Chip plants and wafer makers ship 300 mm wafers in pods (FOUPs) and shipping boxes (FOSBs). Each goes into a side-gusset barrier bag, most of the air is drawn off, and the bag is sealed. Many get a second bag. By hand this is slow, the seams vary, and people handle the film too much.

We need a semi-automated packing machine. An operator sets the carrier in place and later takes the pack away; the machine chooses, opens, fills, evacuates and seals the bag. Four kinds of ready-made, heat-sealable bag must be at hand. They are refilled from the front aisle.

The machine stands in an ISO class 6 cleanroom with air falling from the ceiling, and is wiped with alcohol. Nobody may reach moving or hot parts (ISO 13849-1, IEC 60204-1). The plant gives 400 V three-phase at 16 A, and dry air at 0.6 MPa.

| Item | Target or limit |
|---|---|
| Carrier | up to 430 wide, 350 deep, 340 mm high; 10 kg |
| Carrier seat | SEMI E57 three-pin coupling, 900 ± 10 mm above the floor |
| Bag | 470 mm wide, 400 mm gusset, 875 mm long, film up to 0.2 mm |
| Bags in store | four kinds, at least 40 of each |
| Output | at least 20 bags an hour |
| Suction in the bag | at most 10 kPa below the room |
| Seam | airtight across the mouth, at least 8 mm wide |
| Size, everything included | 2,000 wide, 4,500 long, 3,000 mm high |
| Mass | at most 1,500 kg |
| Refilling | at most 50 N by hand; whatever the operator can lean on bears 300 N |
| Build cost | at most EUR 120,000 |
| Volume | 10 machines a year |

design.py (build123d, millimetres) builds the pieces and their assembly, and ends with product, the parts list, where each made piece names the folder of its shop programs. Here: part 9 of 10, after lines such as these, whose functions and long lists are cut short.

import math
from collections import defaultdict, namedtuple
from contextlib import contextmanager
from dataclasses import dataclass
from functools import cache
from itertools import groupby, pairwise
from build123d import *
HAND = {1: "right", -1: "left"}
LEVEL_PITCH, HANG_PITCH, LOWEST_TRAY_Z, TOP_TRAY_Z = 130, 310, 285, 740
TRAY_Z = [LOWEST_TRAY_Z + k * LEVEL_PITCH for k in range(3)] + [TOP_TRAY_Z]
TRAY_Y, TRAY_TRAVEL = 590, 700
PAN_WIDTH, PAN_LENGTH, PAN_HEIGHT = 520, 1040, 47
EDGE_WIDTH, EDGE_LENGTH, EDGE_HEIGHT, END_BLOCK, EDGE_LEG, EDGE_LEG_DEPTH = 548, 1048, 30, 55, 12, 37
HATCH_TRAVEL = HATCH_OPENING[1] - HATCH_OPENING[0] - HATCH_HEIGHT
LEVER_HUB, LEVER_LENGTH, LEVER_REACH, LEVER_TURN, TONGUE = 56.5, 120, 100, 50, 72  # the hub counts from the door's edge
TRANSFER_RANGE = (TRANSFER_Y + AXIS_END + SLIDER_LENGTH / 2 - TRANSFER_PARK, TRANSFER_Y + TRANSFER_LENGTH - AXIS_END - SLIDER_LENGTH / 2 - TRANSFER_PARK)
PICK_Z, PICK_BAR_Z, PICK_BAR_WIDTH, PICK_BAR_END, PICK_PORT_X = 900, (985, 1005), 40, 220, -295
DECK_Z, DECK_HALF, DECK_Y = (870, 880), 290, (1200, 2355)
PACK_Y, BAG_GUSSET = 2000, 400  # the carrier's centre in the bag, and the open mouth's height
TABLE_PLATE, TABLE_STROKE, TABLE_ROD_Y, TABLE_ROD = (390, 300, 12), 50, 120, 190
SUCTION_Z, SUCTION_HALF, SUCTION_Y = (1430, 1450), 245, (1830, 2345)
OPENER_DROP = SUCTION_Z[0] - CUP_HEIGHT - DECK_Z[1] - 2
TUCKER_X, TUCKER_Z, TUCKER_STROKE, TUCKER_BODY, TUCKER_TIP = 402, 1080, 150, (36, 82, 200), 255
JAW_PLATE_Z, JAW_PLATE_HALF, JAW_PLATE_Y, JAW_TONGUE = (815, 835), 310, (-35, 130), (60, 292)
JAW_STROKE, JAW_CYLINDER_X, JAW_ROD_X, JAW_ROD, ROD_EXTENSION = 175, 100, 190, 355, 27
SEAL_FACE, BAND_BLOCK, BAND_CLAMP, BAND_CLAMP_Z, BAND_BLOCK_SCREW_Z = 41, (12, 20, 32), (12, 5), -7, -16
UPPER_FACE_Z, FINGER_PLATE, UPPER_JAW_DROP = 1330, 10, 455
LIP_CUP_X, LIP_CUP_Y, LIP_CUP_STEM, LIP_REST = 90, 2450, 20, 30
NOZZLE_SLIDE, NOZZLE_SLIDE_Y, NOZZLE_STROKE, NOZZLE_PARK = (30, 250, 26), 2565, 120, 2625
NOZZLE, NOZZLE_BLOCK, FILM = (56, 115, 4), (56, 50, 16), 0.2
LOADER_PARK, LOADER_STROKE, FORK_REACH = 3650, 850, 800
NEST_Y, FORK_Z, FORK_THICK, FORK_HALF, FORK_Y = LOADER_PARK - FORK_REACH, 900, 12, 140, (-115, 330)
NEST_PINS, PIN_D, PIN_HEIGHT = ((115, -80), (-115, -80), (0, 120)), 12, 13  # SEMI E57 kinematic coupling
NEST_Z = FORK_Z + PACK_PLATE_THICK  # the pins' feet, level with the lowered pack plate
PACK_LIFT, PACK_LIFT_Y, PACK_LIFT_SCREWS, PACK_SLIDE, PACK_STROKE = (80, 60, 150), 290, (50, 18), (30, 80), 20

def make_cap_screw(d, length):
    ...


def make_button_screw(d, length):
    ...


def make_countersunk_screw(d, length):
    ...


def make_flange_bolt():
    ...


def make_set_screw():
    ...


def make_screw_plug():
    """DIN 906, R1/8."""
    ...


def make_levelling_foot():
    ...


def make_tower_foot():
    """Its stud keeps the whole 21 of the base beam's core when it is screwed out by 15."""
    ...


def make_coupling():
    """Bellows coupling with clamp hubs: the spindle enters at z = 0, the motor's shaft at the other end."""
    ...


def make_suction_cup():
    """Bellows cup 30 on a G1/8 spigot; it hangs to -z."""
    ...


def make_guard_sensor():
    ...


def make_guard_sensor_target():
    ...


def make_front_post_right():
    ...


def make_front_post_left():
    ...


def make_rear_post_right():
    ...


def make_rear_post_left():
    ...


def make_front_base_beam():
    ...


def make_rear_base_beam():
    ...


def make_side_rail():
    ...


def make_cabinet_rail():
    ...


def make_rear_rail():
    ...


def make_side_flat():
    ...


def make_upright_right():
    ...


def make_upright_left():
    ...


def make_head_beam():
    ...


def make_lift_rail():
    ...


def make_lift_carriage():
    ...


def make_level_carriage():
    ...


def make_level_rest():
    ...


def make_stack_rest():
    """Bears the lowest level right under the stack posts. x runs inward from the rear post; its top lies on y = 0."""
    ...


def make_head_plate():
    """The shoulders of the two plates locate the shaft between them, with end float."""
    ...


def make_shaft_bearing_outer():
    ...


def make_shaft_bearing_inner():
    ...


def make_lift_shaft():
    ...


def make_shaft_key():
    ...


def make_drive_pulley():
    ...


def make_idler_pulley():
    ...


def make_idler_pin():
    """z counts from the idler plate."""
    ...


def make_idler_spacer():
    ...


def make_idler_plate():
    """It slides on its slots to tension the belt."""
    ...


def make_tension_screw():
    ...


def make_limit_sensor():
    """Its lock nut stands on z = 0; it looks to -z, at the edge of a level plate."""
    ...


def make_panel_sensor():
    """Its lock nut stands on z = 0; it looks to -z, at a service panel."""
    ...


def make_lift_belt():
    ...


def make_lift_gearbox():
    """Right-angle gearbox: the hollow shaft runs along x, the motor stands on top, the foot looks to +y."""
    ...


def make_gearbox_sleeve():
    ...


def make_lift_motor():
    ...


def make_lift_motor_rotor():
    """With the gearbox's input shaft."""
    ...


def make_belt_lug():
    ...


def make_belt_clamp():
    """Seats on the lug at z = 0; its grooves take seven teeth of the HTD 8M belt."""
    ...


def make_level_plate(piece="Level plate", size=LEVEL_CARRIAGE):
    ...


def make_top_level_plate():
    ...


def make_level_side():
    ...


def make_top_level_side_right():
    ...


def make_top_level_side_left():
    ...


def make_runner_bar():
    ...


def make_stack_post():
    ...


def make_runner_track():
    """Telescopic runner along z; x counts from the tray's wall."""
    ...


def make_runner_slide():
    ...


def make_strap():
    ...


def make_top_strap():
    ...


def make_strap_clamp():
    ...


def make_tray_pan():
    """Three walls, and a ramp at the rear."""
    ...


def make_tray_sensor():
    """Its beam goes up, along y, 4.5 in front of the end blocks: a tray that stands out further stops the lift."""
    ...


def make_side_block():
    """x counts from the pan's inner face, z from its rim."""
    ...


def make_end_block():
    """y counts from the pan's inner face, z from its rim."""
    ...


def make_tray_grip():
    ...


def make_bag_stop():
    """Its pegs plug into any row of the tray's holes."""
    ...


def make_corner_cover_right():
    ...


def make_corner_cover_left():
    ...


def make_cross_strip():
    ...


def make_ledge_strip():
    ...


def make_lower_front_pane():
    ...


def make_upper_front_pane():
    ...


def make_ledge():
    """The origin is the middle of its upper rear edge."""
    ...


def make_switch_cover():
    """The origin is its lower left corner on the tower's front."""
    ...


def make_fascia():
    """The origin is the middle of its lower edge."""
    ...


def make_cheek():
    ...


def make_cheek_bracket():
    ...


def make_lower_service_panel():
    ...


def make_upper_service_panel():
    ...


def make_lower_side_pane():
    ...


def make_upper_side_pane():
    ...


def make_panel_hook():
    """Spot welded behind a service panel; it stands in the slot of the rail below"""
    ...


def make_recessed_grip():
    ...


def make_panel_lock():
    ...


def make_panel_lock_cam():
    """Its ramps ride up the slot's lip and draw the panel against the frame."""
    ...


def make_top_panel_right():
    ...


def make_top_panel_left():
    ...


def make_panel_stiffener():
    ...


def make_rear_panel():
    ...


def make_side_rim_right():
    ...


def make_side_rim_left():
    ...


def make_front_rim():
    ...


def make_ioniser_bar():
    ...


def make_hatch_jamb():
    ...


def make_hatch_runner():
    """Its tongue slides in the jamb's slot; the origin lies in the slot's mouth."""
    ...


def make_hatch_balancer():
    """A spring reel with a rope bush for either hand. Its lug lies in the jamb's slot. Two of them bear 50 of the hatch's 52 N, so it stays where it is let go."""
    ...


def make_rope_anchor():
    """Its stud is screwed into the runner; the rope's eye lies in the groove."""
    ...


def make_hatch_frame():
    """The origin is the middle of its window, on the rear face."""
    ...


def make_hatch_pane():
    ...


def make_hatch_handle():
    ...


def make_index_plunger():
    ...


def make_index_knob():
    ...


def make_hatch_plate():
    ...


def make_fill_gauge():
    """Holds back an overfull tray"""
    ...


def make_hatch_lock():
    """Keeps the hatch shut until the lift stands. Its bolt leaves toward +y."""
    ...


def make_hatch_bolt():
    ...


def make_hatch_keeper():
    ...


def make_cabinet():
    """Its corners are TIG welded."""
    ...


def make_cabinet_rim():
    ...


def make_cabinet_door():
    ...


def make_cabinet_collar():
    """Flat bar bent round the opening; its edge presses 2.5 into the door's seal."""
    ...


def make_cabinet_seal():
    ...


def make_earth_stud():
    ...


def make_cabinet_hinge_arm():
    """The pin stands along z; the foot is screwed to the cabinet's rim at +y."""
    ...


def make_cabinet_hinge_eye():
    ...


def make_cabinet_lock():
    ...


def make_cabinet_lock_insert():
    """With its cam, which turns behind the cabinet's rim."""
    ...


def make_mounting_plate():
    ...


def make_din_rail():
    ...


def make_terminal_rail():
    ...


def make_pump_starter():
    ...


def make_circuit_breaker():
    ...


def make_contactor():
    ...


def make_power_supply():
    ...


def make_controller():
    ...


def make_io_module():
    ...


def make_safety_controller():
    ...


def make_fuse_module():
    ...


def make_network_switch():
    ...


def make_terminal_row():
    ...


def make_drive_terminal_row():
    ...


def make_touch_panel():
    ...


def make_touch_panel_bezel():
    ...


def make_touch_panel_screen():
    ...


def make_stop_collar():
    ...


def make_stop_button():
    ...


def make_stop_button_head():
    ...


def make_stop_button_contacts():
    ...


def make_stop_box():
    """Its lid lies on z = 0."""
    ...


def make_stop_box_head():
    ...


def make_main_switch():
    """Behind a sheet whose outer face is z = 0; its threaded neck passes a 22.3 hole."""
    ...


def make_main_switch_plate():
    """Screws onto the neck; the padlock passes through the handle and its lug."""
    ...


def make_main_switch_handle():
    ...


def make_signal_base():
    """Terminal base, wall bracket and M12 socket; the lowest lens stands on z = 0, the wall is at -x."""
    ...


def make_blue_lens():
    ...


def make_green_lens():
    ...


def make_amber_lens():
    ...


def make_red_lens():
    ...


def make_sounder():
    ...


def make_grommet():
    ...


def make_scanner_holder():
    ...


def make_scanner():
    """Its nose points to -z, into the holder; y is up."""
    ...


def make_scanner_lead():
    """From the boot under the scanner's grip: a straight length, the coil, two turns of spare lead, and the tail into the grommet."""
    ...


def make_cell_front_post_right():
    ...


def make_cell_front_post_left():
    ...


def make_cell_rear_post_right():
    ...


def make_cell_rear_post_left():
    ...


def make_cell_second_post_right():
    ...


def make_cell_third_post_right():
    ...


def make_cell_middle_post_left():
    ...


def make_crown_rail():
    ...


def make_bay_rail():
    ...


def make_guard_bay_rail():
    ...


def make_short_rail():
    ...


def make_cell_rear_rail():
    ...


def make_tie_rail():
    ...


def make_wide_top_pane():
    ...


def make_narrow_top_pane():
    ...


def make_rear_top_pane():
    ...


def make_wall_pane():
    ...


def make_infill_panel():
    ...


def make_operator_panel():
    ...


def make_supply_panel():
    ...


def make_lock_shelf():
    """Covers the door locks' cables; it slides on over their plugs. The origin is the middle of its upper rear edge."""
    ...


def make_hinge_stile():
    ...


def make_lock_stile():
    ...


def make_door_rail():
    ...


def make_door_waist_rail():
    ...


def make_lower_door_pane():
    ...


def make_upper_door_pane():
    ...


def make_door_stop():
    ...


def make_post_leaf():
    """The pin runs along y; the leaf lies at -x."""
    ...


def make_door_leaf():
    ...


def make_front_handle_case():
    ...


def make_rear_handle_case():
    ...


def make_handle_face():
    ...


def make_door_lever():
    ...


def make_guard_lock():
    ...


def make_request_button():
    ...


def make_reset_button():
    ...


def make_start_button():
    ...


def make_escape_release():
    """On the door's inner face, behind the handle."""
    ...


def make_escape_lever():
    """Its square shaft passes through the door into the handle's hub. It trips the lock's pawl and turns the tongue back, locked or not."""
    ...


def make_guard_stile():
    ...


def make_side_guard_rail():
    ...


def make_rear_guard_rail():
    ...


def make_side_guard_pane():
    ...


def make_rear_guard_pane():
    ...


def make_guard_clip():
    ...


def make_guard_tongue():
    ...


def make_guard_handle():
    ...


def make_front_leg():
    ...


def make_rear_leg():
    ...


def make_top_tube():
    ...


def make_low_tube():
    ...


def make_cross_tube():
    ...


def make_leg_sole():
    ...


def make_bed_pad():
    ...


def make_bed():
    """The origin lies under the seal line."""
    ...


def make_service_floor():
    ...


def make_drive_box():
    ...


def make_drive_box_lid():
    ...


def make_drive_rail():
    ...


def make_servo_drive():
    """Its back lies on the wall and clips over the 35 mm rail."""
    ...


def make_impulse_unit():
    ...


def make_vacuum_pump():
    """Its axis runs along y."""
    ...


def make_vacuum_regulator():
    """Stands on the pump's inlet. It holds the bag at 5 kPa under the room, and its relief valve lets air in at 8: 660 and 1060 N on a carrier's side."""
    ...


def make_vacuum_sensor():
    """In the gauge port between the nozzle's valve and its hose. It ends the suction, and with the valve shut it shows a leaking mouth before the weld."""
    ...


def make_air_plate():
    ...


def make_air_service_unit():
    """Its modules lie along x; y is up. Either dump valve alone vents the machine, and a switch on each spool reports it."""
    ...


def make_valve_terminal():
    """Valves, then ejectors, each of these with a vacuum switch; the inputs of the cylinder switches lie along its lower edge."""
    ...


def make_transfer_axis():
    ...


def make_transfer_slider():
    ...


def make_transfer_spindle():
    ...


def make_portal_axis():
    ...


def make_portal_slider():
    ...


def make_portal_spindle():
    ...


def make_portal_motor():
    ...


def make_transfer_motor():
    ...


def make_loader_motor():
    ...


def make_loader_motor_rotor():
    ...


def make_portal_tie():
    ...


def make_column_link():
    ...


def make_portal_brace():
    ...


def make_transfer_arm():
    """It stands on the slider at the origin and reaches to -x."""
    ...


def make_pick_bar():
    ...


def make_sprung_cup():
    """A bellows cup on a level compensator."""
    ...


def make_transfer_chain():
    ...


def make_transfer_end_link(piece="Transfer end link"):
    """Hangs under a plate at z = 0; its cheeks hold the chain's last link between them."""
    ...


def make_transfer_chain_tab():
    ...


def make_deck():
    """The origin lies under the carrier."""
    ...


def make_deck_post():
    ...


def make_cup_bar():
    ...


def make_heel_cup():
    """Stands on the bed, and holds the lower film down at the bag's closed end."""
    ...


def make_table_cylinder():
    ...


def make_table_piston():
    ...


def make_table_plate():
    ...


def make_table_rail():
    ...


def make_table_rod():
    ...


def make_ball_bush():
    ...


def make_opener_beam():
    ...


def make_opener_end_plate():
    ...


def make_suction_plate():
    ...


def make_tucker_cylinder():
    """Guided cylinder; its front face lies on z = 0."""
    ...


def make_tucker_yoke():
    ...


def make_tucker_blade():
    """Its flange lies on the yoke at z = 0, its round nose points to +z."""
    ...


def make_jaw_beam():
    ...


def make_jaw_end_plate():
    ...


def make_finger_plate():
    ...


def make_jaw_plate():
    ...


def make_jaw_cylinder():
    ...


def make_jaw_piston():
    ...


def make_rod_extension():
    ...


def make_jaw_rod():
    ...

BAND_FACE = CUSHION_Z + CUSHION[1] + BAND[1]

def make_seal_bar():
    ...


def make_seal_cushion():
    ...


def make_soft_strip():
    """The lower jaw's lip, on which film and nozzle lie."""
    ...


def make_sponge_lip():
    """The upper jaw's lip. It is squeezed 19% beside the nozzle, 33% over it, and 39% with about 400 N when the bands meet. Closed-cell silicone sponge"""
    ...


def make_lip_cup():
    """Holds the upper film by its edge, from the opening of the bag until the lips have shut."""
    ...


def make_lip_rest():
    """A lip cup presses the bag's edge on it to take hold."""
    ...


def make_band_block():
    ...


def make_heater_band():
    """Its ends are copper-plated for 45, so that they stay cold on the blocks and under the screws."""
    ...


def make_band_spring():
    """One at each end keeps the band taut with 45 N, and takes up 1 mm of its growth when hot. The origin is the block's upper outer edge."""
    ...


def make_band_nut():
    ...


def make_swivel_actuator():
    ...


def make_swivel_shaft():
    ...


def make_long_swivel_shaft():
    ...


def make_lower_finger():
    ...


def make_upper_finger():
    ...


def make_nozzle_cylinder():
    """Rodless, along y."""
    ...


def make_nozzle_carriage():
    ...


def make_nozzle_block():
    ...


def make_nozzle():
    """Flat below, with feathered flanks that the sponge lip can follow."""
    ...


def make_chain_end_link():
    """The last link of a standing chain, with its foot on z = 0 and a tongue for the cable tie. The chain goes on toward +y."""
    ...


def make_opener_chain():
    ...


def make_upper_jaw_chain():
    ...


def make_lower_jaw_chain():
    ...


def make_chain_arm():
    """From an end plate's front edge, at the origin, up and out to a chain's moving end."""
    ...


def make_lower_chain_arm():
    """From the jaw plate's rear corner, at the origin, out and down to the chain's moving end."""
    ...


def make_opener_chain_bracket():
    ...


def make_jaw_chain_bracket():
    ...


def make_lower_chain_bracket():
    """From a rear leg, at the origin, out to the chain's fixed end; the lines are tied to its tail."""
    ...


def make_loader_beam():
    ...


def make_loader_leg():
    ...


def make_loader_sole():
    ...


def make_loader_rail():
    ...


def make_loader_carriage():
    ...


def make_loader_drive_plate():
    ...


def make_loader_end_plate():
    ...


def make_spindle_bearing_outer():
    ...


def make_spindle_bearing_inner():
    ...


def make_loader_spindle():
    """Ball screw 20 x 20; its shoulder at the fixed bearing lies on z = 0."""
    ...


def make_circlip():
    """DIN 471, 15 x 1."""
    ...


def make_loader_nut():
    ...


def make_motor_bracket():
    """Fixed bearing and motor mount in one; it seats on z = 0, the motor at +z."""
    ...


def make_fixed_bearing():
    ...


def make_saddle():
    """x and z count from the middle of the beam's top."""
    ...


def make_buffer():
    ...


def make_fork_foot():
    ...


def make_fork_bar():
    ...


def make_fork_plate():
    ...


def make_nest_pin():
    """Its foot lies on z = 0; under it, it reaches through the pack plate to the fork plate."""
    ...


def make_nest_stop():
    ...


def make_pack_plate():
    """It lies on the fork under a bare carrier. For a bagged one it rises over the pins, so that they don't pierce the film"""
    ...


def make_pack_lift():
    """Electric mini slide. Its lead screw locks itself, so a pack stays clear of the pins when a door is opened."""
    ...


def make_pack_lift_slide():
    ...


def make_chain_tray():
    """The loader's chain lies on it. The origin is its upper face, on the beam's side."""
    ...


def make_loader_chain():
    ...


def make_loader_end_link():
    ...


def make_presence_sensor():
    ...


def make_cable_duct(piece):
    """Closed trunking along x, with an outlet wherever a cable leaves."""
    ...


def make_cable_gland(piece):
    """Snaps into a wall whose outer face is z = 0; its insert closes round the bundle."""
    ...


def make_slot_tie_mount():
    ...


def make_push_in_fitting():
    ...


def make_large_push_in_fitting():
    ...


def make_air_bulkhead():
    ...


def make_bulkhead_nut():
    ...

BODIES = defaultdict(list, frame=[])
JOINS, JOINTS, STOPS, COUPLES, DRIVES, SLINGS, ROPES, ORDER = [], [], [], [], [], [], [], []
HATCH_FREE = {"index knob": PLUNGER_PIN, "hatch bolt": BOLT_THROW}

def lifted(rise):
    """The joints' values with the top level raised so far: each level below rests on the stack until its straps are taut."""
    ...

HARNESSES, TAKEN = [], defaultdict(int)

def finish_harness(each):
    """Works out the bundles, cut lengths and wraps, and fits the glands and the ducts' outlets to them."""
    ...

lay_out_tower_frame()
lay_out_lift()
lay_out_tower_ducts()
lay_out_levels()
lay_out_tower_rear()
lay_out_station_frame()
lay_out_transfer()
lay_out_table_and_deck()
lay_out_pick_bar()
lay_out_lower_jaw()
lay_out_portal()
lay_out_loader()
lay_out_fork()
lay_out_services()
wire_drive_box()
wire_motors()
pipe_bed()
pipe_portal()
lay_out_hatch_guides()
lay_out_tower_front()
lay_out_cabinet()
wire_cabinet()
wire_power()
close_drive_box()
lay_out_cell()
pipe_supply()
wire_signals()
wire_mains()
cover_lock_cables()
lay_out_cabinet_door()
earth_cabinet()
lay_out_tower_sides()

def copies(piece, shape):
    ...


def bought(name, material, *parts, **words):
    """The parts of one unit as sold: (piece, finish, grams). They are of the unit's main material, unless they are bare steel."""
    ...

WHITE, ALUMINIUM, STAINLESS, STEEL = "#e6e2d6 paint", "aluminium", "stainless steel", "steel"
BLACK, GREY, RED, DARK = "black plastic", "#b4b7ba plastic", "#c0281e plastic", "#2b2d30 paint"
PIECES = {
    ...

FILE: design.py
    **bought("DIN power supply 24 V 20 A", ALUMINIUM, ("Power supply", ALUMINIUM, 1500)),
    **bought("DIN six-conductor terminals 4 mm2, one potential each, row of 12 with earth terminal", "polyamide", ("Terminal row", GREY, 250)),
    **bought("DIN six-conductor terminals 4 mm2, one potential each, row of 20 with earth terminals, neutral bridge and partitions", "polyamide", ("Drive terminal row", GREY, 430)),
    **bought("PLC 24 V", "polyamide", ("Controller", DARK, 415)),
    **bought("PLC module 24 V, 16 in 16 out", "polyamide", ("IO module", DARK, 310)),
    **bought("safety controller 24 V", "polyamide", ("Safety controller", "yellow plastic", 300)),
    **bought("touch panel 12 inch, 24 V 14 W", "ABS", ("Touch panel", ALUMINIUM, 1450), ("Touch panel bezel", BLACK, 50), ("Touch panel screen", "#7f97d0 plastic", 200)),
    **bought("emergency stop button 22 mm, 2 NC, 24 V", "polyamide", ("Stop button", BLACK, 15), ("Stop button head", RED, 20), ("Stop button contacts", BLACK, 25)),
    **bought("emergency stop collar 75", "PVC", ("Stop collar", "yellow plastic", 5)),
    **bought("emergency stop button in a box for profiles, 2 NC, 24 V", "polyamide", ("Stop box", "yellow plastic", 130), ("Stop box head", RED, 20)),
    **bought(
        "signal column 70 with sounder and wall bracket, 24 V 8 W", "polycarbonate",
        ("Signal base", BLACK, 180), ("Blue lens", "#1050d8 plastic", 70), ("Green lens", "#0f8a40 plastic", 70), ("Amber lens", "#f26a12 plastic", 70), ("Red lens", "#ee1c2e plastic", 70), ("Sounder", BLACK, 110),
    ),
    **bought("grommet 20 for a 5 mm cable", "EPDM rubber", ("Grommet", "black rubber", 4)),
    **bought("hand barcode scanner 5 V with coiled cable", "ABS", ("Scanner", BLACK, 200)),
    **bought("hand barcode scanner 5 V with coiled cable", "rubber", ("Scanner lead", "black rubber", 90)),
    **bought("profile hinge 45, countersunk M8", "zinc alloy", ("Post leaf", "black paint", 130), ("Door leaf", "black paint", 120)),
    **bought("safety door handle module", "polyamide", ("Front handle case", BLACK, 700), ("Rear handle case", BLACK, 700), ("Handle face", RED, 50), ("Door lever", ALUMINIUM, 250)),
    **bought("guard locking module 24 V", "polyamide", ("Guard lock", BLACK, 750), ("Request button", "yellow plastic", 10), ("Reset button", "blue plastic", 10), ("Start button", "white plastic", 10)),
    **bought("escape release for safety door handle module, square shaft 8", "polyamide", ("Escape release", BLACK, 380), ("Escape lever", RED, 140)),
    **bought("tube handle 20 x 200", "polyamide", ("Guard handle", BLACK, 160)),
    **bought("dry scroll pump 6 m3/h, 230 V 260 W, with terminal box and S-coded M12 inlet", ALUMINIUM, ("Vacuum pump", "#8d9195 paint", 25800)),
    **bought("vacuum regulator G1/2, 2 to 55 kPa, with gauge and adjustable relief valve", ALUMINIUM, ("Vacuum regulator", GREY, 480)),
    **bought("vacuum pressure sensor G1/8, 0 to -100 kPa, 24 V, output 0 to 10 V", STAINLESS, ("Vacuum sensor", STAINLESS, 40)),
    **bought("two-axis servo drive 230 V 2 x 750 W with safe torque off", "polyamide", ("Servo drive", DARK, 1900)),
    **bought("impulse sealing controller with transformer, 230 V 2500 W, band temperature by resistance, cut-out relay at 260 C or 4 s, terminal box and gland", STEEL, ("Impulse unit", DARK, 11000)),
    **bought("air service unit G3/8: lockable valve, filter-regulator, two dump valves 24 V in series with spool switches, soft start", ALUMINIUM, ("Air service unit", GREY, 1750)),
    **bought("valve terminal 24 V, coils supplied apart: eight valves (5/3 exhaust centre for jaw and table), four ejectors with vacuum switches, pressure switch, 20 inputs, analogue input, actuator port", ALUMINIUM, ("Valve terminal", ALUMINIUM, 2900)),
    **bought(
        "ball screw axis 80, 20 x 20, stroke 1420, with AC servo motor 230 V 400 W, 3000 rpm", ALUMINIUM,
        ("Transfer axis", ALUMINIUM, 11500), ("Transfer slider", ALUMINIUM, 1400), ("Transfer spindle", STEEL, 3670), ("Transfer motor", DARK, 1150),
    ),
    **bought(
        "ball screw axis 80, 16 x 5, stroke 965, with AC servo motor 230 V 400 W, 3000 rpm, brake", ALUMINIUM,
        ("Portal axis", ALUMINIUM, 8400), ("Portal slider", ALUMINIUM, 1300), ("Portal spindle", STEEL, 1850), ("Portal motor", DARK, 1370),
    ),
    **bought("bellows coupling 40 with clamp hubs, bores 12 and 14", ALUMINIUM, ("Coupling", ALUMINIUM, 94)),
    **bought("ball screw 20 x 20", STEEL, ("Loader spindle", STEEL, 2500), ("Loader nut", STEEL, 382)),
    **bought("electric mini slide 80, stroke 20, 250 N, pitching moment 60 N m, self-locking lead screw, motor 24 V 20 W with encoder and IO-Link", ALUMINIUM, ("Pack lift", ALUMINIUM, 1500), ("Pack lift slide", ALUMINIUM, 600)),
    **bought("shaft circlip DIN 471 15 x 1, groove 14.3 x 1.1", "spring steel", ("Circlip", "blackened spring steel", 0.7), flexible=True),
    **bought("fixed bearing unit 15 with lock nut and motor bracket", STEEL, ("Motor bracket", "blackened steel", 1500), ("Fixed bearing", STEEL, 140)),
    **bought("rubber buffer 20 x 20 M6", "polyurethane", ("Buffer", "black rubber", 12)),
    **bought("rubber buffer 20 x 30 M6", "polyurethane", ("Lip rest", "black rubber", 16)),
    **bought("photoelectric sensor M12, 24 V", STAINLESS, ("Presence sensor", STAINLESS, 30)),
    **bought("press-in linear ball bush KH2030, 20 x 28 x 30", STEEL, ("Ball bush", STEEL, 33)),
    **bought("vacuum bellows cup 30 G1/8", "silicone", ("Suction cup", "#3f78c8 rubber", 16)),
    **bought("vacuum bellows cup 30 on holder 20 long, stud M6, side port", "silicone", ("Lip cup", "#3f78c8 rubber", 26)),
    **bought("vacuum bellows cup 30 on holder 150 long, stud M6, side port", ALUMINIUM, ("Heel cup", ALUMINIUM, 95)),
    **bought("vacuum bellows cup 30 on level compensator G1/8, stroke 10", STAINLESS, ("Sprung cup", STAINLESS, 70)),
    **bought("ISO 15552 air cylinder 63 x 175 with exhaust throttles in its ports and two-point end switch", ALUMINIUM, ("Jaw cylinder", ALUMINIUM, 2050), ("Jaw piston", STEEL, 860)),
    **bought("ISO 21287 compact air cylinder 50 x 50 with exhaust throttles in its ports and two-point end switch", ALUMINIUM, ("Table cylinder", ALUMINIUM, 760), ("Table piston", STEEL, 133)),
    **bought("guided air cylinder 20 x 150 with two-point end switch", ALUMINIUM, ("Tucker cylinder", ALUMINIUM, 1300), ("Tucker yoke", STEEL, 600)),
    **bought("rodless air cylinder 16 x 120 with two-point end switch", ALUMINIUM, ("Nozzle cylinder", ALUMINIUM, 380), ("Nozzle carriage", ALUMINIUM, 110)),
    **bought("pneumatic vane actuator 90 degrees, 0.8 N m, with two-point end switch", ALUMINIUM, ("Swivel actuator", ALUMINIUM, 130), ("Swivel shaft", STEEL, 40), ("Long swivel shaft", STEEL, 44)),
    **bought("heater band 10 x 0.2 with PTFE cover and copper-plated ends, 21 V 1200 W impulse", "nickel-chromium", ("Heater band", STEEL, 11)),
    **bought("drag chain 12 x 30, radius 38", "polyamide", ("Transfer chain", BLACK, 335), ("Transfer end link", BLACK, 15), ("Loader chain", BLACK, 225), ("Loader end link", BLACK, 15)),
    **bought("drag chain 25 x 57, radius 75", "polyamide", ("Opener chain", BLACK, 970), ("Upper jaw chain", BLACK, 570), ("Lower jaw chain", BLACK, 770), ("Chain end link", BLACK, 45)),
}



PICK_RISE = PICK_Z - 5 - TOP_TRAY_Z + HANG_PITCH  # the last bags reach the cups; with a fuller tray the lift creeps up until the cups' vacuum switch makes
CLEAR_RISE = PICK_RISE - PAN_HEIGHT - EDGE_HEIGHT  # the tray's edge passes under them
TAUT_RISE = [TRAY_Z[k] + (3 - k) * HANG_PITCH - TOP_TRAY_Z for k in (2, 1)]  # levels 3 and 2 leave the stack
SEAL_DROP = UPPER_FACE_Z + SEAL_FACE - JAW_PLATE_Z[1] - 2 * BAND_FACE - JAW_STROKE - 2 * FILM  # the bands press both films
FINGER_GAP, SUCTION_GAP = 40, NOZZLE[2] + 1.6  # short of that: the fingers nearly meet; the lips are shut round the nozzle
MOUTH_DROP = UPPER_FACE_Z + SEAL_FACE - LIP_CUP_STEM - SUCTION_Z[0] + OPENER_DROP - BAG_GUSSET  # the lip cups are level with the opener's
FINGERS = [f"{jaw} finger {hand}" for jaw in ("lower", "upper") for hand in HAND.values()]
TUCKERS = [f"tucker {hand}" for hand in HAND.values()]

CYCLE = [
    ({**HATCH_FREE, "rear lever": LEVER_TURN}, 0.15),
    ({"hatch": HATCH_TRAVEL}, 0.3),
    ({"tray 4": TRAY_TRAVEL, "rear door": 90}, 0.6),
    ({"tray 4": 0, "rear door": 0}, 0.6),
    ({"hatch": 0, "rear lever": 0}, 0.3),
    (dict.fromkeys(HATCH_FREE, 0), 0.1),
    *[(lifted(rise), 0.2) for rise in (*TAUT_RISE, CLEAR_RISE)],
    ({"transfer": TRANSFER_RANGE[0]}, 0.2),
    *[(lifted(rise), 0.15) for rise in (PICK_RISE, CLEAR_RISE)],
    ({"transfer": TRANSFER_RANGE[1]}, 0.5),
    ({"transfer": 0, **lifted(PICK_RISE + HANG_PITCH - PAN_HEIGHT - EDGE_HEIGHT)}, 0.5),  # tray 2 comes up for the outer bag
    ({"opener": -OPENER_DROP, "upper jaw": -UPPER_JAW_DROP}, 0.3),
    ({"opener": BAG_GUSSET - OPENER_DROP, "upper jaw": -MOUTH_DROP}, 0.3),
    (dict.fromkeys(FINGERS, 90), 0.15),
    ({"loader": LOADER_STROKE}, 0.4),
    ({"table": TABLE_STROKE}, 0.15),  # it stays up, so that the lower film reaches 30 past the lips
    ({"loader": 0}, 0.4),
    ({"opener": 0, "nozzle": NOZZLE_STROKE, **dict.fromkeys(TUCKERS, TUCKER_STROKE)}, 0.25),
    ({"lower jaw": JAW_STROKE, "upper jaw": FINGER_GAP - SEAL_DROP}, 0.35),
    (dict.fromkeys(FINGERS[2:], 0), 0.1),  # the lower fingers and the lip cups keep the mouth spread
    ({"upper jaw": SUCTION_GAP - SEAL_DROP}, 0.15),
    ({"nozzle": 0, **dict.fromkeys(FINGERS[:2] + TUCKERS, 0)}, 0.2),
    ({"upper jaw": -SEAL_DROP}, 0.15),
    ({"lower jaw": 0, "upper jaw": 0, "pack lift": PIN_HEIGHT + 1}, 0.4),  # the pack plate covers the pins, and passes 7 under the pack
    ({"loader": LOADER_STROKE}, 0.4),
    ({"pack lift": PACK_STROKE, "table": 0}, 0.15),
    ({"loader": 0, **lifted(0)}, 0.6),
]

if __name__ == "__main__":
    harnesses = [finish_harness(each) for each in HARNESSES]

    assembly = Compound(children=[
        *copies("Front post right", make_front_post_right()),  # Front post right
        *copies("Side rail", make_side_rail()),  # Side rail
        *copies("Rear post right", make_rear_post_right()),  # Rear post right
        *copies("Side flat", make_side_flat()),  # Side flat
        *copies("Upright right", make_upright_right()),  # Upright right
        *copies("Front base beam", make_front_base_beam()),  # Front base beam
        *copies("Tower foot", make_tower_foot()),  # Tower foot
        *copies("Rear base beam", make_rear_base_beam()),  # Rear base beam
        *copies("Front post left", make_front_post_left()),  # Front post left
        *copies("Rear post left", make_rear_post_left()),  # Rear post left
        *copies("Upright left", make_upright_left()),  # Upright left
        *copies("Cabinet rail", make_cabinet_rail()),  # Cabinet rail
        *copies("Rear rail", make_rear_rail()),  # Rear rail
        *copies("Lift rail", make_lift_rail()),  # Lift rail
        *copies("Level carriage", make_level_carriage()),  # Level carriage
        *copies("Lift carriage", make_lift_carriage()),  # Lift carriage
        *copies("Level rest", make_level_rest()),  # Level rest
        *copies("Stack rest", make_stack_rest()),  # Stack rest
        *copies("Head beam", make_head_beam()),  # Head beam
        *copies("Lift gearbox", make_lift_gearbox()),  # Lift gearbox
        *copies("Gearbox sleeve", make_gearbox_sleeve()),  # Gearbox sleeve
        *copies("Lift motor", make_lift_motor()),  # Lift motor
        *copies("Lift motor rotor", make_lift_motor_rotor()),  # Lift motor rotor
        *copies("Lift shaft", make_lift_shaft()),  # Lift shaft
        *copies("Shaft key", make_shaft_key()),  # Shaft key
        *copies("Drive pulley", make_drive_pulley()),  # Drive pulley
        *copies("Set screw", make_set_screw()),  # Set screw
        *copies("Idler pin", make_idler_pin()),  # Idler pin
        *copies("Idler pulley", make_idler_pulley()),  # Idler pulley
        *copies("Idler spacer", make_idler_spacer()),  # Idler spacer
        *copies("Idler plate", make_idler_plate()),  # Idler plate
        *copies("Tension screw", make_tension_screw()),  # Tension screw
        *copies("Lift belt", make_lift_belt()),  # Lift belt
        *copies("Head plate", make_head_plate()),  # Head plate
        *copies("Shaft bearing outer", make_shaft_bearing_outer()),  # Shaft bearing outer
        *copies("Shaft bearing inner", make_shaft_bearing_inner()),  # Shaft bearing inner
        *copies("Limit sensor", make_limit_sensor()),  # Limit sensor
        *copies("Panel sensor", make_panel_sensor()),  # Panel sensor
        *copies("Roof duct right", make_cable_duct("Roof duct right")),  # Roof duct right
        *copies("Rear riser right", make_cable_duct("Rear riser right")),  # Rear riser right
        *copies("Front riser right", make_cable_duct("Front riser right")),  # Front riser right
        *copies("Roof duct left", make_cable_duct("Roof duct left")),  # Roof duct left
        *copies("Rear riser left", make_cable_duct("Rear riser left")),  # Rear riser left
        *copies("Front riser left", make_cable_duct("Front riser left")),  # Front riser left
        *copies("Eaves duct", make_cable_duct("Eaves duct")),  # Eaves duct
        *copies("Level plate", make_level_plate()),  # Level plate
        *copies("Level side", make_level_side()),  # Level side
        *copies("Stack post", make_stack_post()),  # Stack post
        *copies("Runner bar", make_runner_bar()),  # Runner bar
        *copies("Runner track", make_runner_track()),  # Runner track
        *copies("Runner slide", make_runner_slide()),  # Runner slide
        *copies("Tray pan", make_tray_pan()),  # Tray pan
        *copies("Bag stop", make_bag_stop()),  # Bag stop
        *copies("Side block", make_side_block()),  # Side block
        *copies("Tray grip", make_tray_grip()),  # Tray grip
        *copies("End block", make_end_block()),  # End block
        *copies("Top level plate", make_top_level_plate()),  # Top level plate
        *copies("Top level side right", make_top_level_side_right()),  # Top level side right
        *copies("Top level side left", make_top_level_side_left()),  # Top level side left
        *copies("Strap", make_strap()),  # Strap
        *copies("Top strap", make_top_strap()),  # Top strap
        *copies("Strap clamp", make_strap_clamp()),  # Strap clamp
        *copies("Belt lug", make_belt_lug()),  # Belt lug
        *copies("Belt clamp", make_belt_clamp()),  # Belt clamp
        *copies("Rear panel", make_rear_panel()),  # Rear panel
        *copies("Ioniser bar", make_ioniser_bar()),  # Ioniser bar
        *copies("Top tube", make_top_tube()),  # Top tube
        *copies("Bed pad", make_bed_pad()),  # Bed pad
        *copies("Front leg", make_front_leg()),  # Front leg
        *copies("Leg sole", make_leg_sole()),  # Leg sole
        *copies("Rear leg", make_rear_leg()),  # Rear leg
        *copies("Low tube", make_low_tube()),  # Low tube
        *copies("Cross tube", make_cross_tube()),  # Cross tube
        *copies("Floor duct", make_cable_duct("Floor duct")),  # Floor duct
        *copies("Cross duct", make_cable_duct("Cross duct")),  # Cross duct
        *copies("Bed riser right", make_cable_duct("Bed riser right")),  # Bed riser right
        *copies("Bed riser left", make_cable_duct("Bed riser left")),  # Bed riser left
        *copies("Earth stud", make_earth_stud()),  # Earth stud
        *copies("Levelling foot", make_levelling_foot()),  # Levelling foot
        *copies("Bed", make_bed()),  # Bed
        *copies("Presence sensor", make_presence_sensor()),  # Presence sensor
        *copies("Transfer axis", make_transfer_axis()),  # Transfer axis
        *copies("Transfer motor", make_transfer_motor()),  # Transfer motor
        *copies("Transfer slider", make_transfer_slider()),  # Transfer slider
        *copies("Transfer spindle", make_transfer_spindle()),  # Transfer spindle
        *copies("Transfer chain", make_transfer_chain()),  # Transfer chain
        *copies("Transfer end link", make_transfer_end_link()),  # Transfer end link
        *copies("Transfer chain tab", make_transfer_chain_tab()),  # Transfer chain tab
        *copies("Transfer arm", make_transfer_arm()),  # Transfer arm
        *copies("Ball bush", make_ball_bush()),  # Ball bush
        *copies("Table cylinder", make_table_cylinder()),  # Table cylinder
        *copies("Table piston", make_table_piston()),  # Table piston
        *copies("Table plate", make_table_plate()),  # Table plate
        *copies("Table rod", make_table_rod()),  # Table rod
        *copies("Table rail", make_table_rail()),  # Table rail
        *copies("Heel cup", make_heel_cup()),  # Heel cup
        *copies("Deck", make_deck()),  # Deck
        *copies("Deck post", make_deck_post()),  # Deck post
        *copies("Cup bar", make_cup_bar()),  # Cup bar
        *copies("Push-in fitting", make_push_in_fitting()),  # Push-in fitting
        *copies("Large push-in fitting", make_large_push_in_fitting()),  # Large push-in fitting
        *copies("Suction cup", make_suction_cup()),  # Suction cup
        *copies("Pick bar", make_pick_bar()),  # Pick bar
        *copies("Screw plug", make_screw_plug()),  # Screw plug
        *copies("Sprung cup", make_sprung_cup()),  # Sprung cup
        *copies("Jaw cylinder", make_jaw_cylinder()),  # Jaw cylinder
        *copies("Jaw piston", make_jaw_piston()),  # Jaw piston
        *copies("Rod extension", make_rod_extension()),  # Rod extension
        *copies("Jaw rod", make_jaw_rod()),  # Jaw rod
        *copies("Jaw plate", make_jaw_plate()),  # Jaw plate
        *copies("Seal bar", make_seal_bar()),  # Seal bar
        *copies("Seal cushion", make_seal_cushion()),  # Seal cushion
        *copies("Soft strip", make_soft_strip()),  # Soft strip
        *copies("Band block", make_band_block()),  # Band block
        *copies("Band spring", make_band_spring()),  # Band spring
        *copies("Heater band", make_heater_band()),  # Heater band
        *copies("Band nut", make_band_nut()),  # Band nut
        *copies("Swivel actuator", make_swivel_actuator()),  # Swivel actuator
        *copies("Swivel shaft", make_swivel_shaft()),  # Swivel shaft
        *copies("Lower finger", make_lower_finger()),  # Lower finger
        *copies("Lip rest", make_lip_rest()),  # Lip rest
        *copies("Nozzle cylinder", make_nozzle_cylinder()),  # Nozzle cylinder
        *copies("Nozzle carriage", make_nozzle_carriage()),  # Nozzle carriage
        *copies("Nozzle block", make_nozzle_block()),  # Nozzle block
        *copies("Nozzle", make_nozzle()),  # Nozzle
        *copies("Portal axis", make_portal_axis()),  # Portal axis
        *copies("Portal motor", make_portal_motor()),  # Portal motor
        *copies("Portal slider", make_portal_slider()),  # Portal slider
        *copies("Portal spindle", make_portal_spindle()),  # Portal spindle
        *copies("Tucker cylinder", make_tucker_cylinder()),  # Tucker cylinder
        *copies("Tucker yoke", make_tucker_yoke()),  # Tucker yoke
        *copies("Tucker blade", make_tucker_blade()),  # Tucker blade
        *copies("Opener beam", make_opener_beam()),  # Opener beam
        *copies("Suction plate", make_suction_plate()),  # Suction plate
        *copies("Opener end plate", make_opener_end_plate()),  # Opener end plate
        *copies("Jaw beam", make_jaw_beam()),  # Jaw beam
        *copies("Finger plate", make_finger_plate()),  # Finger plate
        *copies("Sponge lip", make_sponge_lip()),  # Sponge lip
        *copies("Long swivel shaft", make_long_swivel_shaft()),  # Long swivel shaft
        *copies("Upper finger", make_upper_finger()),  # Upper finger
        *copies("Lip cup", make_lip_cup()),  # Lip cup
        *copies("Jaw end plate", make_jaw_end_plate()),  # Jaw end plate
        *copies("Portal tie", make_portal_tie()),  # Portal tie
        *copies("Column link", make_column_link()),  # Column link
        *copies("Portal brace", make_portal_brace()),  # Portal brace
        *copies("Chain arm", make_chain_arm()),  # Chain arm
        *copies("Opener chain bracket", make_opener_chain_bracket()),  # Opener chain bracket
        *copies("Opener chain", make_opener_chain()),  # Opener chain
        *copies("Chain end link", make_chain_end_link()),  # Chain end link
        *copies("Jaw chain bracket", make_jaw_chain_bracket()),  # Jaw chain bracket
        *copies("Upper jaw chain", make_upper_jaw_chain()),  # Upper jaw chain
        *copies("Lower chain arm", make_lower_chain_arm()),  # Lower chain arm
        *copies("Lower chain bracket", make_lower_chain_bracket()),  # Lower chain bracket
        *copies("Lower jaw chain", make_lower_jaw_chain()),  # Lower jaw chain
        *copies("Column duct right", make_cable_duct("Column duct right")),  # Column duct right
        *copies("Column duct left", make_cable_duct("Column duct left")),  # Column duct left
        *copies("Loader beam", make_loader_beam()),  # Loader beam
        *copies("Loader leg", make_loader_leg()),  # Loader leg
        *copies("Loader sole", make_loader_sole()),  # Loader sole
        *copies("Loader rail", make_loader_rail()),  # Loader rail
        *copies("Loader carriage", make_loader_carriage()),  # Loader carriage
        *copies("Saddle", make_saddle()),  # Saddle
        *copies("Loader nut", make_loader_nut()),  # Loader nut
        *copies("Loader spindle", make_loader_spindle()),  # Loader spindle
        *copies("Loader drive plate", make_loader_drive_plate()),  # Loader drive plate
        *copies("Buffer", make_buffer()),  # Buffer
        *copies("Loader end plate", make_loader_end_plate()),  # Loader end plate
        *copies("Spindle bearing outer", make_spindle_bearing_outer()),  # Spindle bearing outer
        *copies("Spindle bearing inner", make_spindle_bearing_inner()),  # Spindle bearing inner
        *copies("Circlip", make_circlip()),  # Circlip
        *copies("Motor bracket", make_motor_bracket()),  # Motor bracket
        *copies("Fixed bearing", make_fixed_bearing()),  # Fixed bearing
        *copies("Coupling", make_coupling()),  # Coupling
        *copies("Loader motor", make_loader_motor()),  # Loader motor
        *copies("Loader motor rotor", make_loader_motor_rotor()),  # Loader motor rotor
        *copies("Fork foot", make_fork_foot()),  # Fork foot
        *copies("Fork bar", make_fork_bar()),  # Fork bar
        *copies("Fork plate", make_fork_plate()),  # Fork plate
        *copies("Nest pin", make_nest_pin()),  # Nest pin
        *copies("Pack lift", make_pack_lift()),  # Pack lift
        *copies("Pack lift slide", make_pack_lift_slide()),  # Pack lift slide
        *copies("Chain tray", make_chain_tray()),  # Chain tray
        *copies("Loader chain", make_loader_chain()),  # Loader chain
        *copies("Loader end link", make_loader_end_link()),  # Loader end link
        *copies("Nest stop", make_nest_stop()),  # Nest stop
        *copies("Pack plate", make_pack_plate()),  # Pack plate
        *copies("Service floor", make_service_floor()),  # Service floor
        *copies("Vacuum pump", make_vacuum_pump()),  # Vacuum pump
        *copies("Vacuum regulator", make_vacuum_regulator()),  # Vacuum regulator
        *copies("Vacuum sensor", make_vacuum_sensor()),  # Vacuum sensor
        *copies("Impulse unit", make_impulse_unit()),  # Impulse unit
        *copies("Drive box", make_drive_box()),  # Drive box
        *copies("Terminal rail", make_terminal_rail()),  # Terminal rail
        *copies("Terminal row", make_terminal_row()),  # Terminal row
        *copies("Drive terminal row", make_drive_terminal_row()),  # Drive terminal row
        *copies("Drive duct", make_cable_duct("Drive duct")),  # Drive duct
        *copies("Drive rail", make_drive_rail()),  # Drive rail
        *copies("Servo drive", make_servo_drive()),  # Servo drive
        *copies("Feed gland", make_cable_gland("Feed gland")),  # Feed gland
        *copies("Motor gland", make_cable_gland("Motor gland")),  # Motor gland
        *copies("Air plate", make_air_plate()),  # Air plate
        *copies("Air service unit", make_air_service_unit()),  # Air service unit
        *copies("Valve terminal", make_valve_terminal()),  # Valve terminal
        *copies("Hatch jamb", make_hatch_jamb()),  # Hatch jamb
        *copies("Hatch runner", make_hatch_runner()),  # Hatch runner
        *copies("Hatch balancer", make_hatch_balancer()),  # Hatch balancer
        *copies("Rope anchor", make_rope_anchor()),  # Rope anchor
        *copies("Hatch keeper", make_hatch_keeper()),  # Hatch keeper
        *copies("Hatch lock", make_hatch_lock()),  # Hatch lock
        *copies("Hatch bolt", make_hatch_bolt()),  # Hatch bolt
        *copies("Tray sensor", make_tray_sensor()),  # Tray sensor
        *copies("Lower front pane", make_lower_front_pane()),  # Lower front pane
        *copies("Corner cover right", make_corner_cover_right()),  # Corner cover right
        *copies("Corner cover left", make_corner_cover_left()),  # Corner cover left
        *copies("Ledge strip", make_ledge_strip()),  # Ledge strip
        *copies("Ledge", make_ledge()),  # Ledge
        *copies("Hatch frame", make_hatch_frame()),  # Hatch frame
        *copies("Hatch pane", make_hatch_pane()),  # Hatch pane
        *copies("Hatch handle", make_hatch_handle()),  # Hatch handle
        *copies("Index plunger", make_index_plunger()),  # Index plunger
        *copies("Index knob", make_index_knob()),  # Index knob
        *copies("Hatch plate", make_hatch_plate()),  # Hatch plate
        *copies("Fill gauge", make_fill_gauge()),  # Fill gauge
        *copies("Upper front pane", make_upper_front_pane()),  # Upper front pane
        *copies("Cross strip", make_cross_strip()),  # Cross strip
        *copies("Switch cover", make_switch_cover()),  # Switch cover
        *copies("Fascia", make_fascia()),  # Fascia
        *copies("Touch panel", make_touch_panel()),  # Touch panel
        *copies("Touch panel bezel", make_touch_panel_bezel()),  # Touch panel bezel
        *copies("Touch panel screen", make_touch_panel_screen()),  # Touch panel screen
        *copies("Fascia duct", make_cable_duct("Fascia duct")),  # Fascia duct
        *copies("Stop collar", make_stop_collar()),  # Stop collar
        *copies("Stop button", make_stop_button()),  # Stop button
        *copies("Stop button head", make_stop_button_head()),  # Stop button head
        *copies("Stop button contacts", make_stop_button_contacts()),  # Stop button contacts
        *copies("Cheek bracket", make_cheek_bracket()),  # Cheek bracket
        *copies("Cheek", make_cheek()),  # Cheek
        *copies("Signal base", make_signal_base()),  # Signal base
        *copies("Blue lens", make_blue_lens()),  # Blue lens
        *copies("Green lens", make_green_lens()),  # Green lens
        *copies("Amber lens", make_amber_lens()),  # Amber lens
        *copies("Red lens", make_red_lens()),  # Red lens
        *copies("Sounder", make_sounder()),  # Sounder
        *copies("Grommet", make_grommet()),  # Grommet
        *copies("Scanner holder", make_scanner_holder()),  # Scanner holder
        *copies("Scanner", make_scanner()),  # Scanner
        *copies("Scanner lead", make_scanner_lead()),  # Scanner lead
        *copies("Cabinet", make_cabinet()),  # Cabinet
        *copies("Cabinet rim", make_cabinet_rim()),  # Cabinet rim
        *copies("Cabinet collar", make_cabinet_collar()),  # Cabinet collar
        *copies("Mounting plate", make_mounting_plate()),  # Mounting plate
        *copies("Top duct", make_cable_duct("Top duct")),  # Top duct
        *copies("Middle duct", make_cable_duct("Middle duct")),  # Middle duct
        *copies("DIN rail", make_din_rail()),  # DIN rail
        *copies("Power supply", make_power_supply()),  # Power supply
        *copies("Circuit breaker", make_circuit_breaker()),  # Circuit breaker
        *copies("Pump starter", make_pump_starter()),  # Pump starter
        *copies("Contactor", make_contactor()),  # Contactor
        *copies("Network switch", make_network_switch()),  # Network switch
        *copies("Controller", make_controller()),  # Controller
        *copies("IO module", make_io_module()),  # IO module
        *copies("Safety controller", make_safety_controller()),  # Safety controller
        *copies("Fuse module", make_fuse_module()),  # Fuse module
        *copies("Power gland", make_cable_gland("Power gland")),  # Power gland
        *copies("Signal gland", make_cable_gland("Signal gland")),  # Signal gland
        *copies("Mains gland", make_cable_gland("Mains gland")),  # Mains gland
        *copies("Slot tie mount", make_slot_tie_mount()),  # Slot tie mount
        *copies("Drive box lid", make_drive_box_lid()),  # Drive box lid
        *copies("Tie rail", make_tie_rail()),  # Tie rail
        *copies("Cell front post right", make_cell_front_post_right()),  # Cell front post right
        *copies("Bay rail", make_bay_rail()),  # Bay rail
        *copies("Cell second post right", make_cell_second_post_right()),  # Cell second post right
        *copies("Cell third post right", make_cell_third_post_right()),  # Cell third post right
        *copies("Cell rear post right", make_cell_rear_post_right()),  # Cell rear post right
        *copies("Short rail", make_short_rail()),  # Short rail
        *copies("Wide top pane", make_wide_top_pane()),  # Wide top pane
        *copies("Narrow top pane", make_narrow_top_pane()),  # Narrow top pane
        *copies("Crown rail", make_crown_rail()),  # Crown rail
        *copies("Operator panel", make_operator_panel()),  # Operator panel
        *copies("Infill panel", make_infill_panel()),  # Infill panel
        *copies("Cell front post left", make_cell_front_post_left()),  # Cell front post left
        *copies("Guard bay rail", make_guard_bay_rail()),  # Guard bay rail
        *copies("Cell middle post left", make_cell_middle_post_left()),  # Cell middle post left
        *copies("Wall pane", make_wall_pane()),  # Wall pane
        *copies("Cell rear post left", make_cell_rear_post_left()),  # Cell rear post left
        *copies("Supply panel", make_supply_panel()),  # Supply panel
        *copies("Stop box", make_stop_box()),  # Stop box
        *copies("Stop box head", make_stop_box_head()),  # Stop box head
        *copies("Cell rear rail", make_cell_rear_rail()),  # Cell rear rail
        *copies("Rear top pane", make_rear_top_pane()),  # Rear top pane
        *copies("Guard tongue", make_guard_tongue()),  # Guard tongue
        *copies("Side guard pane", make_side_guard_pane()),  # Side guard pane
        *copies("Side guard rail", make_side_guard_rail()),  # Side guard rail
        *copies("Guard stile", make_guard_stile()),  # Guard stile
        *copies("Guard clip", make_guard_clip()),  # Guard clip
        *copies("Guard sensor target", make_guard_sensor_target()),  # Guard sensor target
        *copies("Guard sensor", make_guard_sensor()),  # Guard sensor
        *copies("Guard handle", make_guard_handle()),  # Guard handle
        *copies("Rear guard pane", make_rear_guard_pane()),  # Rear guard pane
        *copies("Rear guard rail", make_rear_guard_rail()),  # Rear guard rail
        *copies("Air bulkhead", make_air_bulkhead()),  # Air bulkhead
        *copies("Bulkhead nut", make_bulkhead_nut()),  # Bulkhead nut
        *copies("Main switch", make_main_switch()),  # Main switch
        *copies("Main switch plate", make_main_switch_plate()),  # Main switch plate
        *copies("Main switch handle", make_main_switch_handle()),  # Main switch handle
        *copies("Supply duct", make_cable_duct("Supply duct")),  # Supply duct
        *copies("Crown duct", make_cable_duct("Crown duct")),  # Crown duct
        *copies("Panel duct", make_cable_duct("Panel duct")),  # Panel duct
        *copies("Post duct", make_cable_duct("Post duct")),  # Post duct
        *copies("Sill duct", make_cable_duct("Sill duct")),  # Sill duct
        *copies("Corner duct", make_cable_duct("Corner duct")),  # Corner duct
        *copies("Waist duct", make_cable_duct("Waist duct")),  # Waist duct
        *copies("Lintel duct", make_cable_duct("Lintel duct")),  # Lintel duct
        *copies("Door stop", make_door_stop()),  # Door stop
        *copies("Door waist rail", make_door_waist_rail()),  # Door waist rail
        *copies("Lower door pane", make_lower_door_pane()),  # Lower door pane
        *copies("Door rail", make_door_rail()),  # Door rail
        *copies("Upper door pane", make_upper_door_pane()),  # Upper door pane
        *copies("Hinge stile", make_hinge_stile()),  # Hinge stile
        *copies("Lock stile", make_lock_stile()),  # Lock stile
        *copies("Front handle case", make_front_handle_case()),  # Front handle case
        *copies("Handle face", make_handle_face()),  # Handle face
        *copies("Door lever", make_door_lever()),  # Door lever
        *copies("Escape release", make_escape_release()),  # Escape release
        *copies("Escape lever", make_escape_lever()),  # Escape lever
        *copies("Post leaf", make_post_leaf()),  # Post leaf
        *copies("Door leaf", make_door_leaf()),  # Door leaf
        *copies("Guard lock", make_guard_lock()),  # Guard lock
        *copies("Rear handle case", make_rear_handle_case()),  # Rear handle case
        *copies("Request button", make_request_button()),  # Request button
        *copies("Reset button", make_reset_button()),  # Reset button
        *copies("Start button", make_start_button()),  # Start button
        *copies("Lock shelf", make_lock_shelf()),  # Lock shelf
        *copies("Cabinet hinge arm", make_cabinet_hinge_arm()),  # Cabinet hinge arm
        *copies("Cabinet door", make_cabinet_door()),  # Cabinet door
        *copies("Cabinet hinge eye", make_cabinet_hinge_eye()),  # Cabinet hinge eye
        *copies("Cabinet seal", make_cabinet_seal()),  # Cabinet seal
        *copies("Cabinet lock", make_cabinet_lock()),  # Cabinet lock
        *copies("Cabinet lock insert", make_cabinet_lock_insert()),  # Cabinet lock insert

        *copies("Lower service panel", make_lower_service_panel()),  # Lower service panel
        *copies("Panel hook", make_panel_hook()),  # Panel hook
        *copies("Lower side pane", make_lower_side_pane()),  # Lower side pane
        *copies("Recessed grip", make_recessed_grip()),  # Recessed grip
        *copies("Panel lock", make_panel_lock()),  # Panel lock
        *copies("Panel lock cam", make_panel_lock_cam()),  # Panel lock cam
        *copies("Upper service panel", make_upper_service_panel()),  # Upper service panel
        *copies("Upper side pane", make_upper_side_pane()),  # Upper side pane
        *copies("Top panel right", make_top_panel_right()),  # Top panel right
        *copies("Panel stiffener", make_panel_stiffener()),  # Panel stiffener
        *copies("Side rim right", make_side_rim_right()),  # Side rim right
        *copies("Top panel left", make_top_panel_left()),  # Top panel left
        *copies("Side rim left", make_side_rim_left()),  # Side rim left
        *copies("Front rim", make_front_rim()),  # Front rim
        *copies("Cap screw M8x100", make_cap_screw(8, 100)),  # Cap screw M8x100
        *copies("Cap screw M8x40", make_cap_screw(8, 40)),  # Cap screw M8x40
        *copies("Cap screw M8x35", make_cap_screw(8, 35)),  # Cap screw M8x35
        *copies("Cap screw M8x55", make_cap_screw(8, 55)),  # Cap screw M8x55
        *copies("Cap screw M8x90", make_cap_screw(8, 90)),  # Cap screw M8x90
        *copies("Cap screw M8x30", make_cap_screw(8, 30)),  # Cap screw M8x30
        *copies("Cap screw M8x80", make_cap_screw(8, 80)),  # Cap screw M8x80
        *copies("Cap screw M5x12", make_cap_screw(5, 12)),  # Cap screw M5x12
        *copies("Cap screw M6x12", make_cap_screw(6, 12)),  # Cap screw M6x12
        *copies("Cap screw M4x25", make_cap_screw(4, 25)),  # Cap screw M4x25
        *copies("Countersunk screw M6x20", make_countersunk_screw(6, 20)),  # Countersunk screw M6x20
        *copies("Countersunk screw M5x20", make_countersunk_screw(5, 20)),  # Countersunk screw M5x20
        *copies("Button screw M5x16", make_button_screw(5, 16)),  # Button screw M5x16
        *copies("Cap screw M5x8", make_cap_screw(5, 8)),  # Cap screw M5x8
        *copies("Cap screw M5x20", make_cap_screw(5, 20)),  # Cap screw M5x20
        *copies("Cap screw M6x25", make_cap_screw(6, 25)),  # Cap screw M6x25
        *copies("Button screw M6x20", make_button_screw(6, 20)),  # Button screw M6x20
        *copies("Cap screw M8x25", make_cap_screw(8, 25)),  # Cap screw M8x25
        *copies("Cap screw M8x20", make_cap_screw(8, 20)),  # Cap screw M8x20
        *copies("Cap screw M6x30", make_cap_screw(6, 30)),  # Cap screw M6x30
        *copies("Flange bolt M6x30", make_flange_bolt()),  # Flange bolt M6x30
        *copies("Cap screw M4x12", make_cap_screw(4, 12)),  # Cap screw M4x12
        *copies("Countersunk screw M8x25", make_countersunk_screw(8, 25)),  # Countersunk screw M8x25
        *copies("Countersunk screw M10x25", make_countersunk_screw(10, 25)),  # Countersunk screw M10x25
        *copies("Cap screw M4x16", make_cap_screw(4, 16)),  # Cap screw M4x16
        *copies("Cap screw M4x8", make_cap_screw(4, 8)),  # Cap screw M4x8
        *copies("Cap screw M5x30", make_cap_screw(5, 30)),  # Cap screw M5x30
        *copies("Cap screw M5x10", make_cap_screw(5, 10)),  # Cap screw M5x10
        *copies("Countersunk screw M8x40", make_countersunk_screw(8, 40)),  # Countersunk screw M8x40
        *copies("Countersunk screw M8x30", make_countersunk_screw(8, 30)),  # Countersunk screw M8x30
        *copies("Cap screw M6x20", make_cap_screw(6, 20)),  # Cap screw M6x20
        *copies("Cap screw M6x100", make_cap_screw(6, 100)),  # Cap screw M6x100
        *copies("Cap screw M8x16", make_cap_screw(8, 16)),  # Cap screw M8x16
        *copies("Button screw M6x10", make_button_screw(6, 10)),  # Button screw M6x10
        *copies("Countersunk screw M5x25", make_countersunk_screw(5, 25)),  # Countersunk screw M5x25
        *copies("Button screw M6x12", make_button_screw(6, 12)),  # Button screw M6x12
        *copies("Cap screw M5x45", make_cap_screw(5, 45)),  # Cap screw M5x45
        *copies("Button screw M5x12", make_button_screw(5, 12)),  # Button screw M5x12
        *copies("Button screw M5x10", make_button_screw(5, 10)),  # Button screw M5x10
        *copies("Countersunk screw M5x10", make_countersunk_screw(5, 10)),  # Countersunk screw M5x10
        *copies("Button screw M5x8", make_button_screw(5, 8)),  # Button screw M5x8
        *copies("Button screw M8x65", make_button_screw(8, 65)),  # Button screw M8x65
        *copies("Button screw M8x20", make_button_screw(8, 20)),  # Button screw M8x20
        *copies("Cap screw M6x45", make_cap_screw(6, 45)),  # Cap screw M6x45
    ])

    product = {
        "name": "Semi-automated FOUP and FOSB packing machine",
        "yearly": 10,
        "pieces": PIECES,
        "bodies": BODIES,
        "joins": JOINS,
        "joints": JOINTS,
        "stops": STOPS,
        "couples": COUPLES,
        "slings": SLINGS,
        "cables": ROPES,
        "bends": [["Sponge lip-1", "Soft strip-1"], ["Sponge lip-1", "Nozzle-1"]],
        "drives": DRIVES,
        "tools": [
            {"on": "Fork plate-1", "at": (0, NEST_Y, NEST_Z + PIN_HEIGHT), "payload_kg": 10},
            {"on": "Pack plate-1", "at": (0, NEST_Y, NEST_Z), "payload_kg": 10},
            {"on": "Table rail-1", "at": (0, PACK_Y, DECK_Z[1]), "payload_kg": 10},
            *[{"on": f"Tray pan-{k + 1}", "at": (0, TRAY_Y, z), "payload_kg": 8} for k, z in enumerate(TRAY_Z)],
        ],
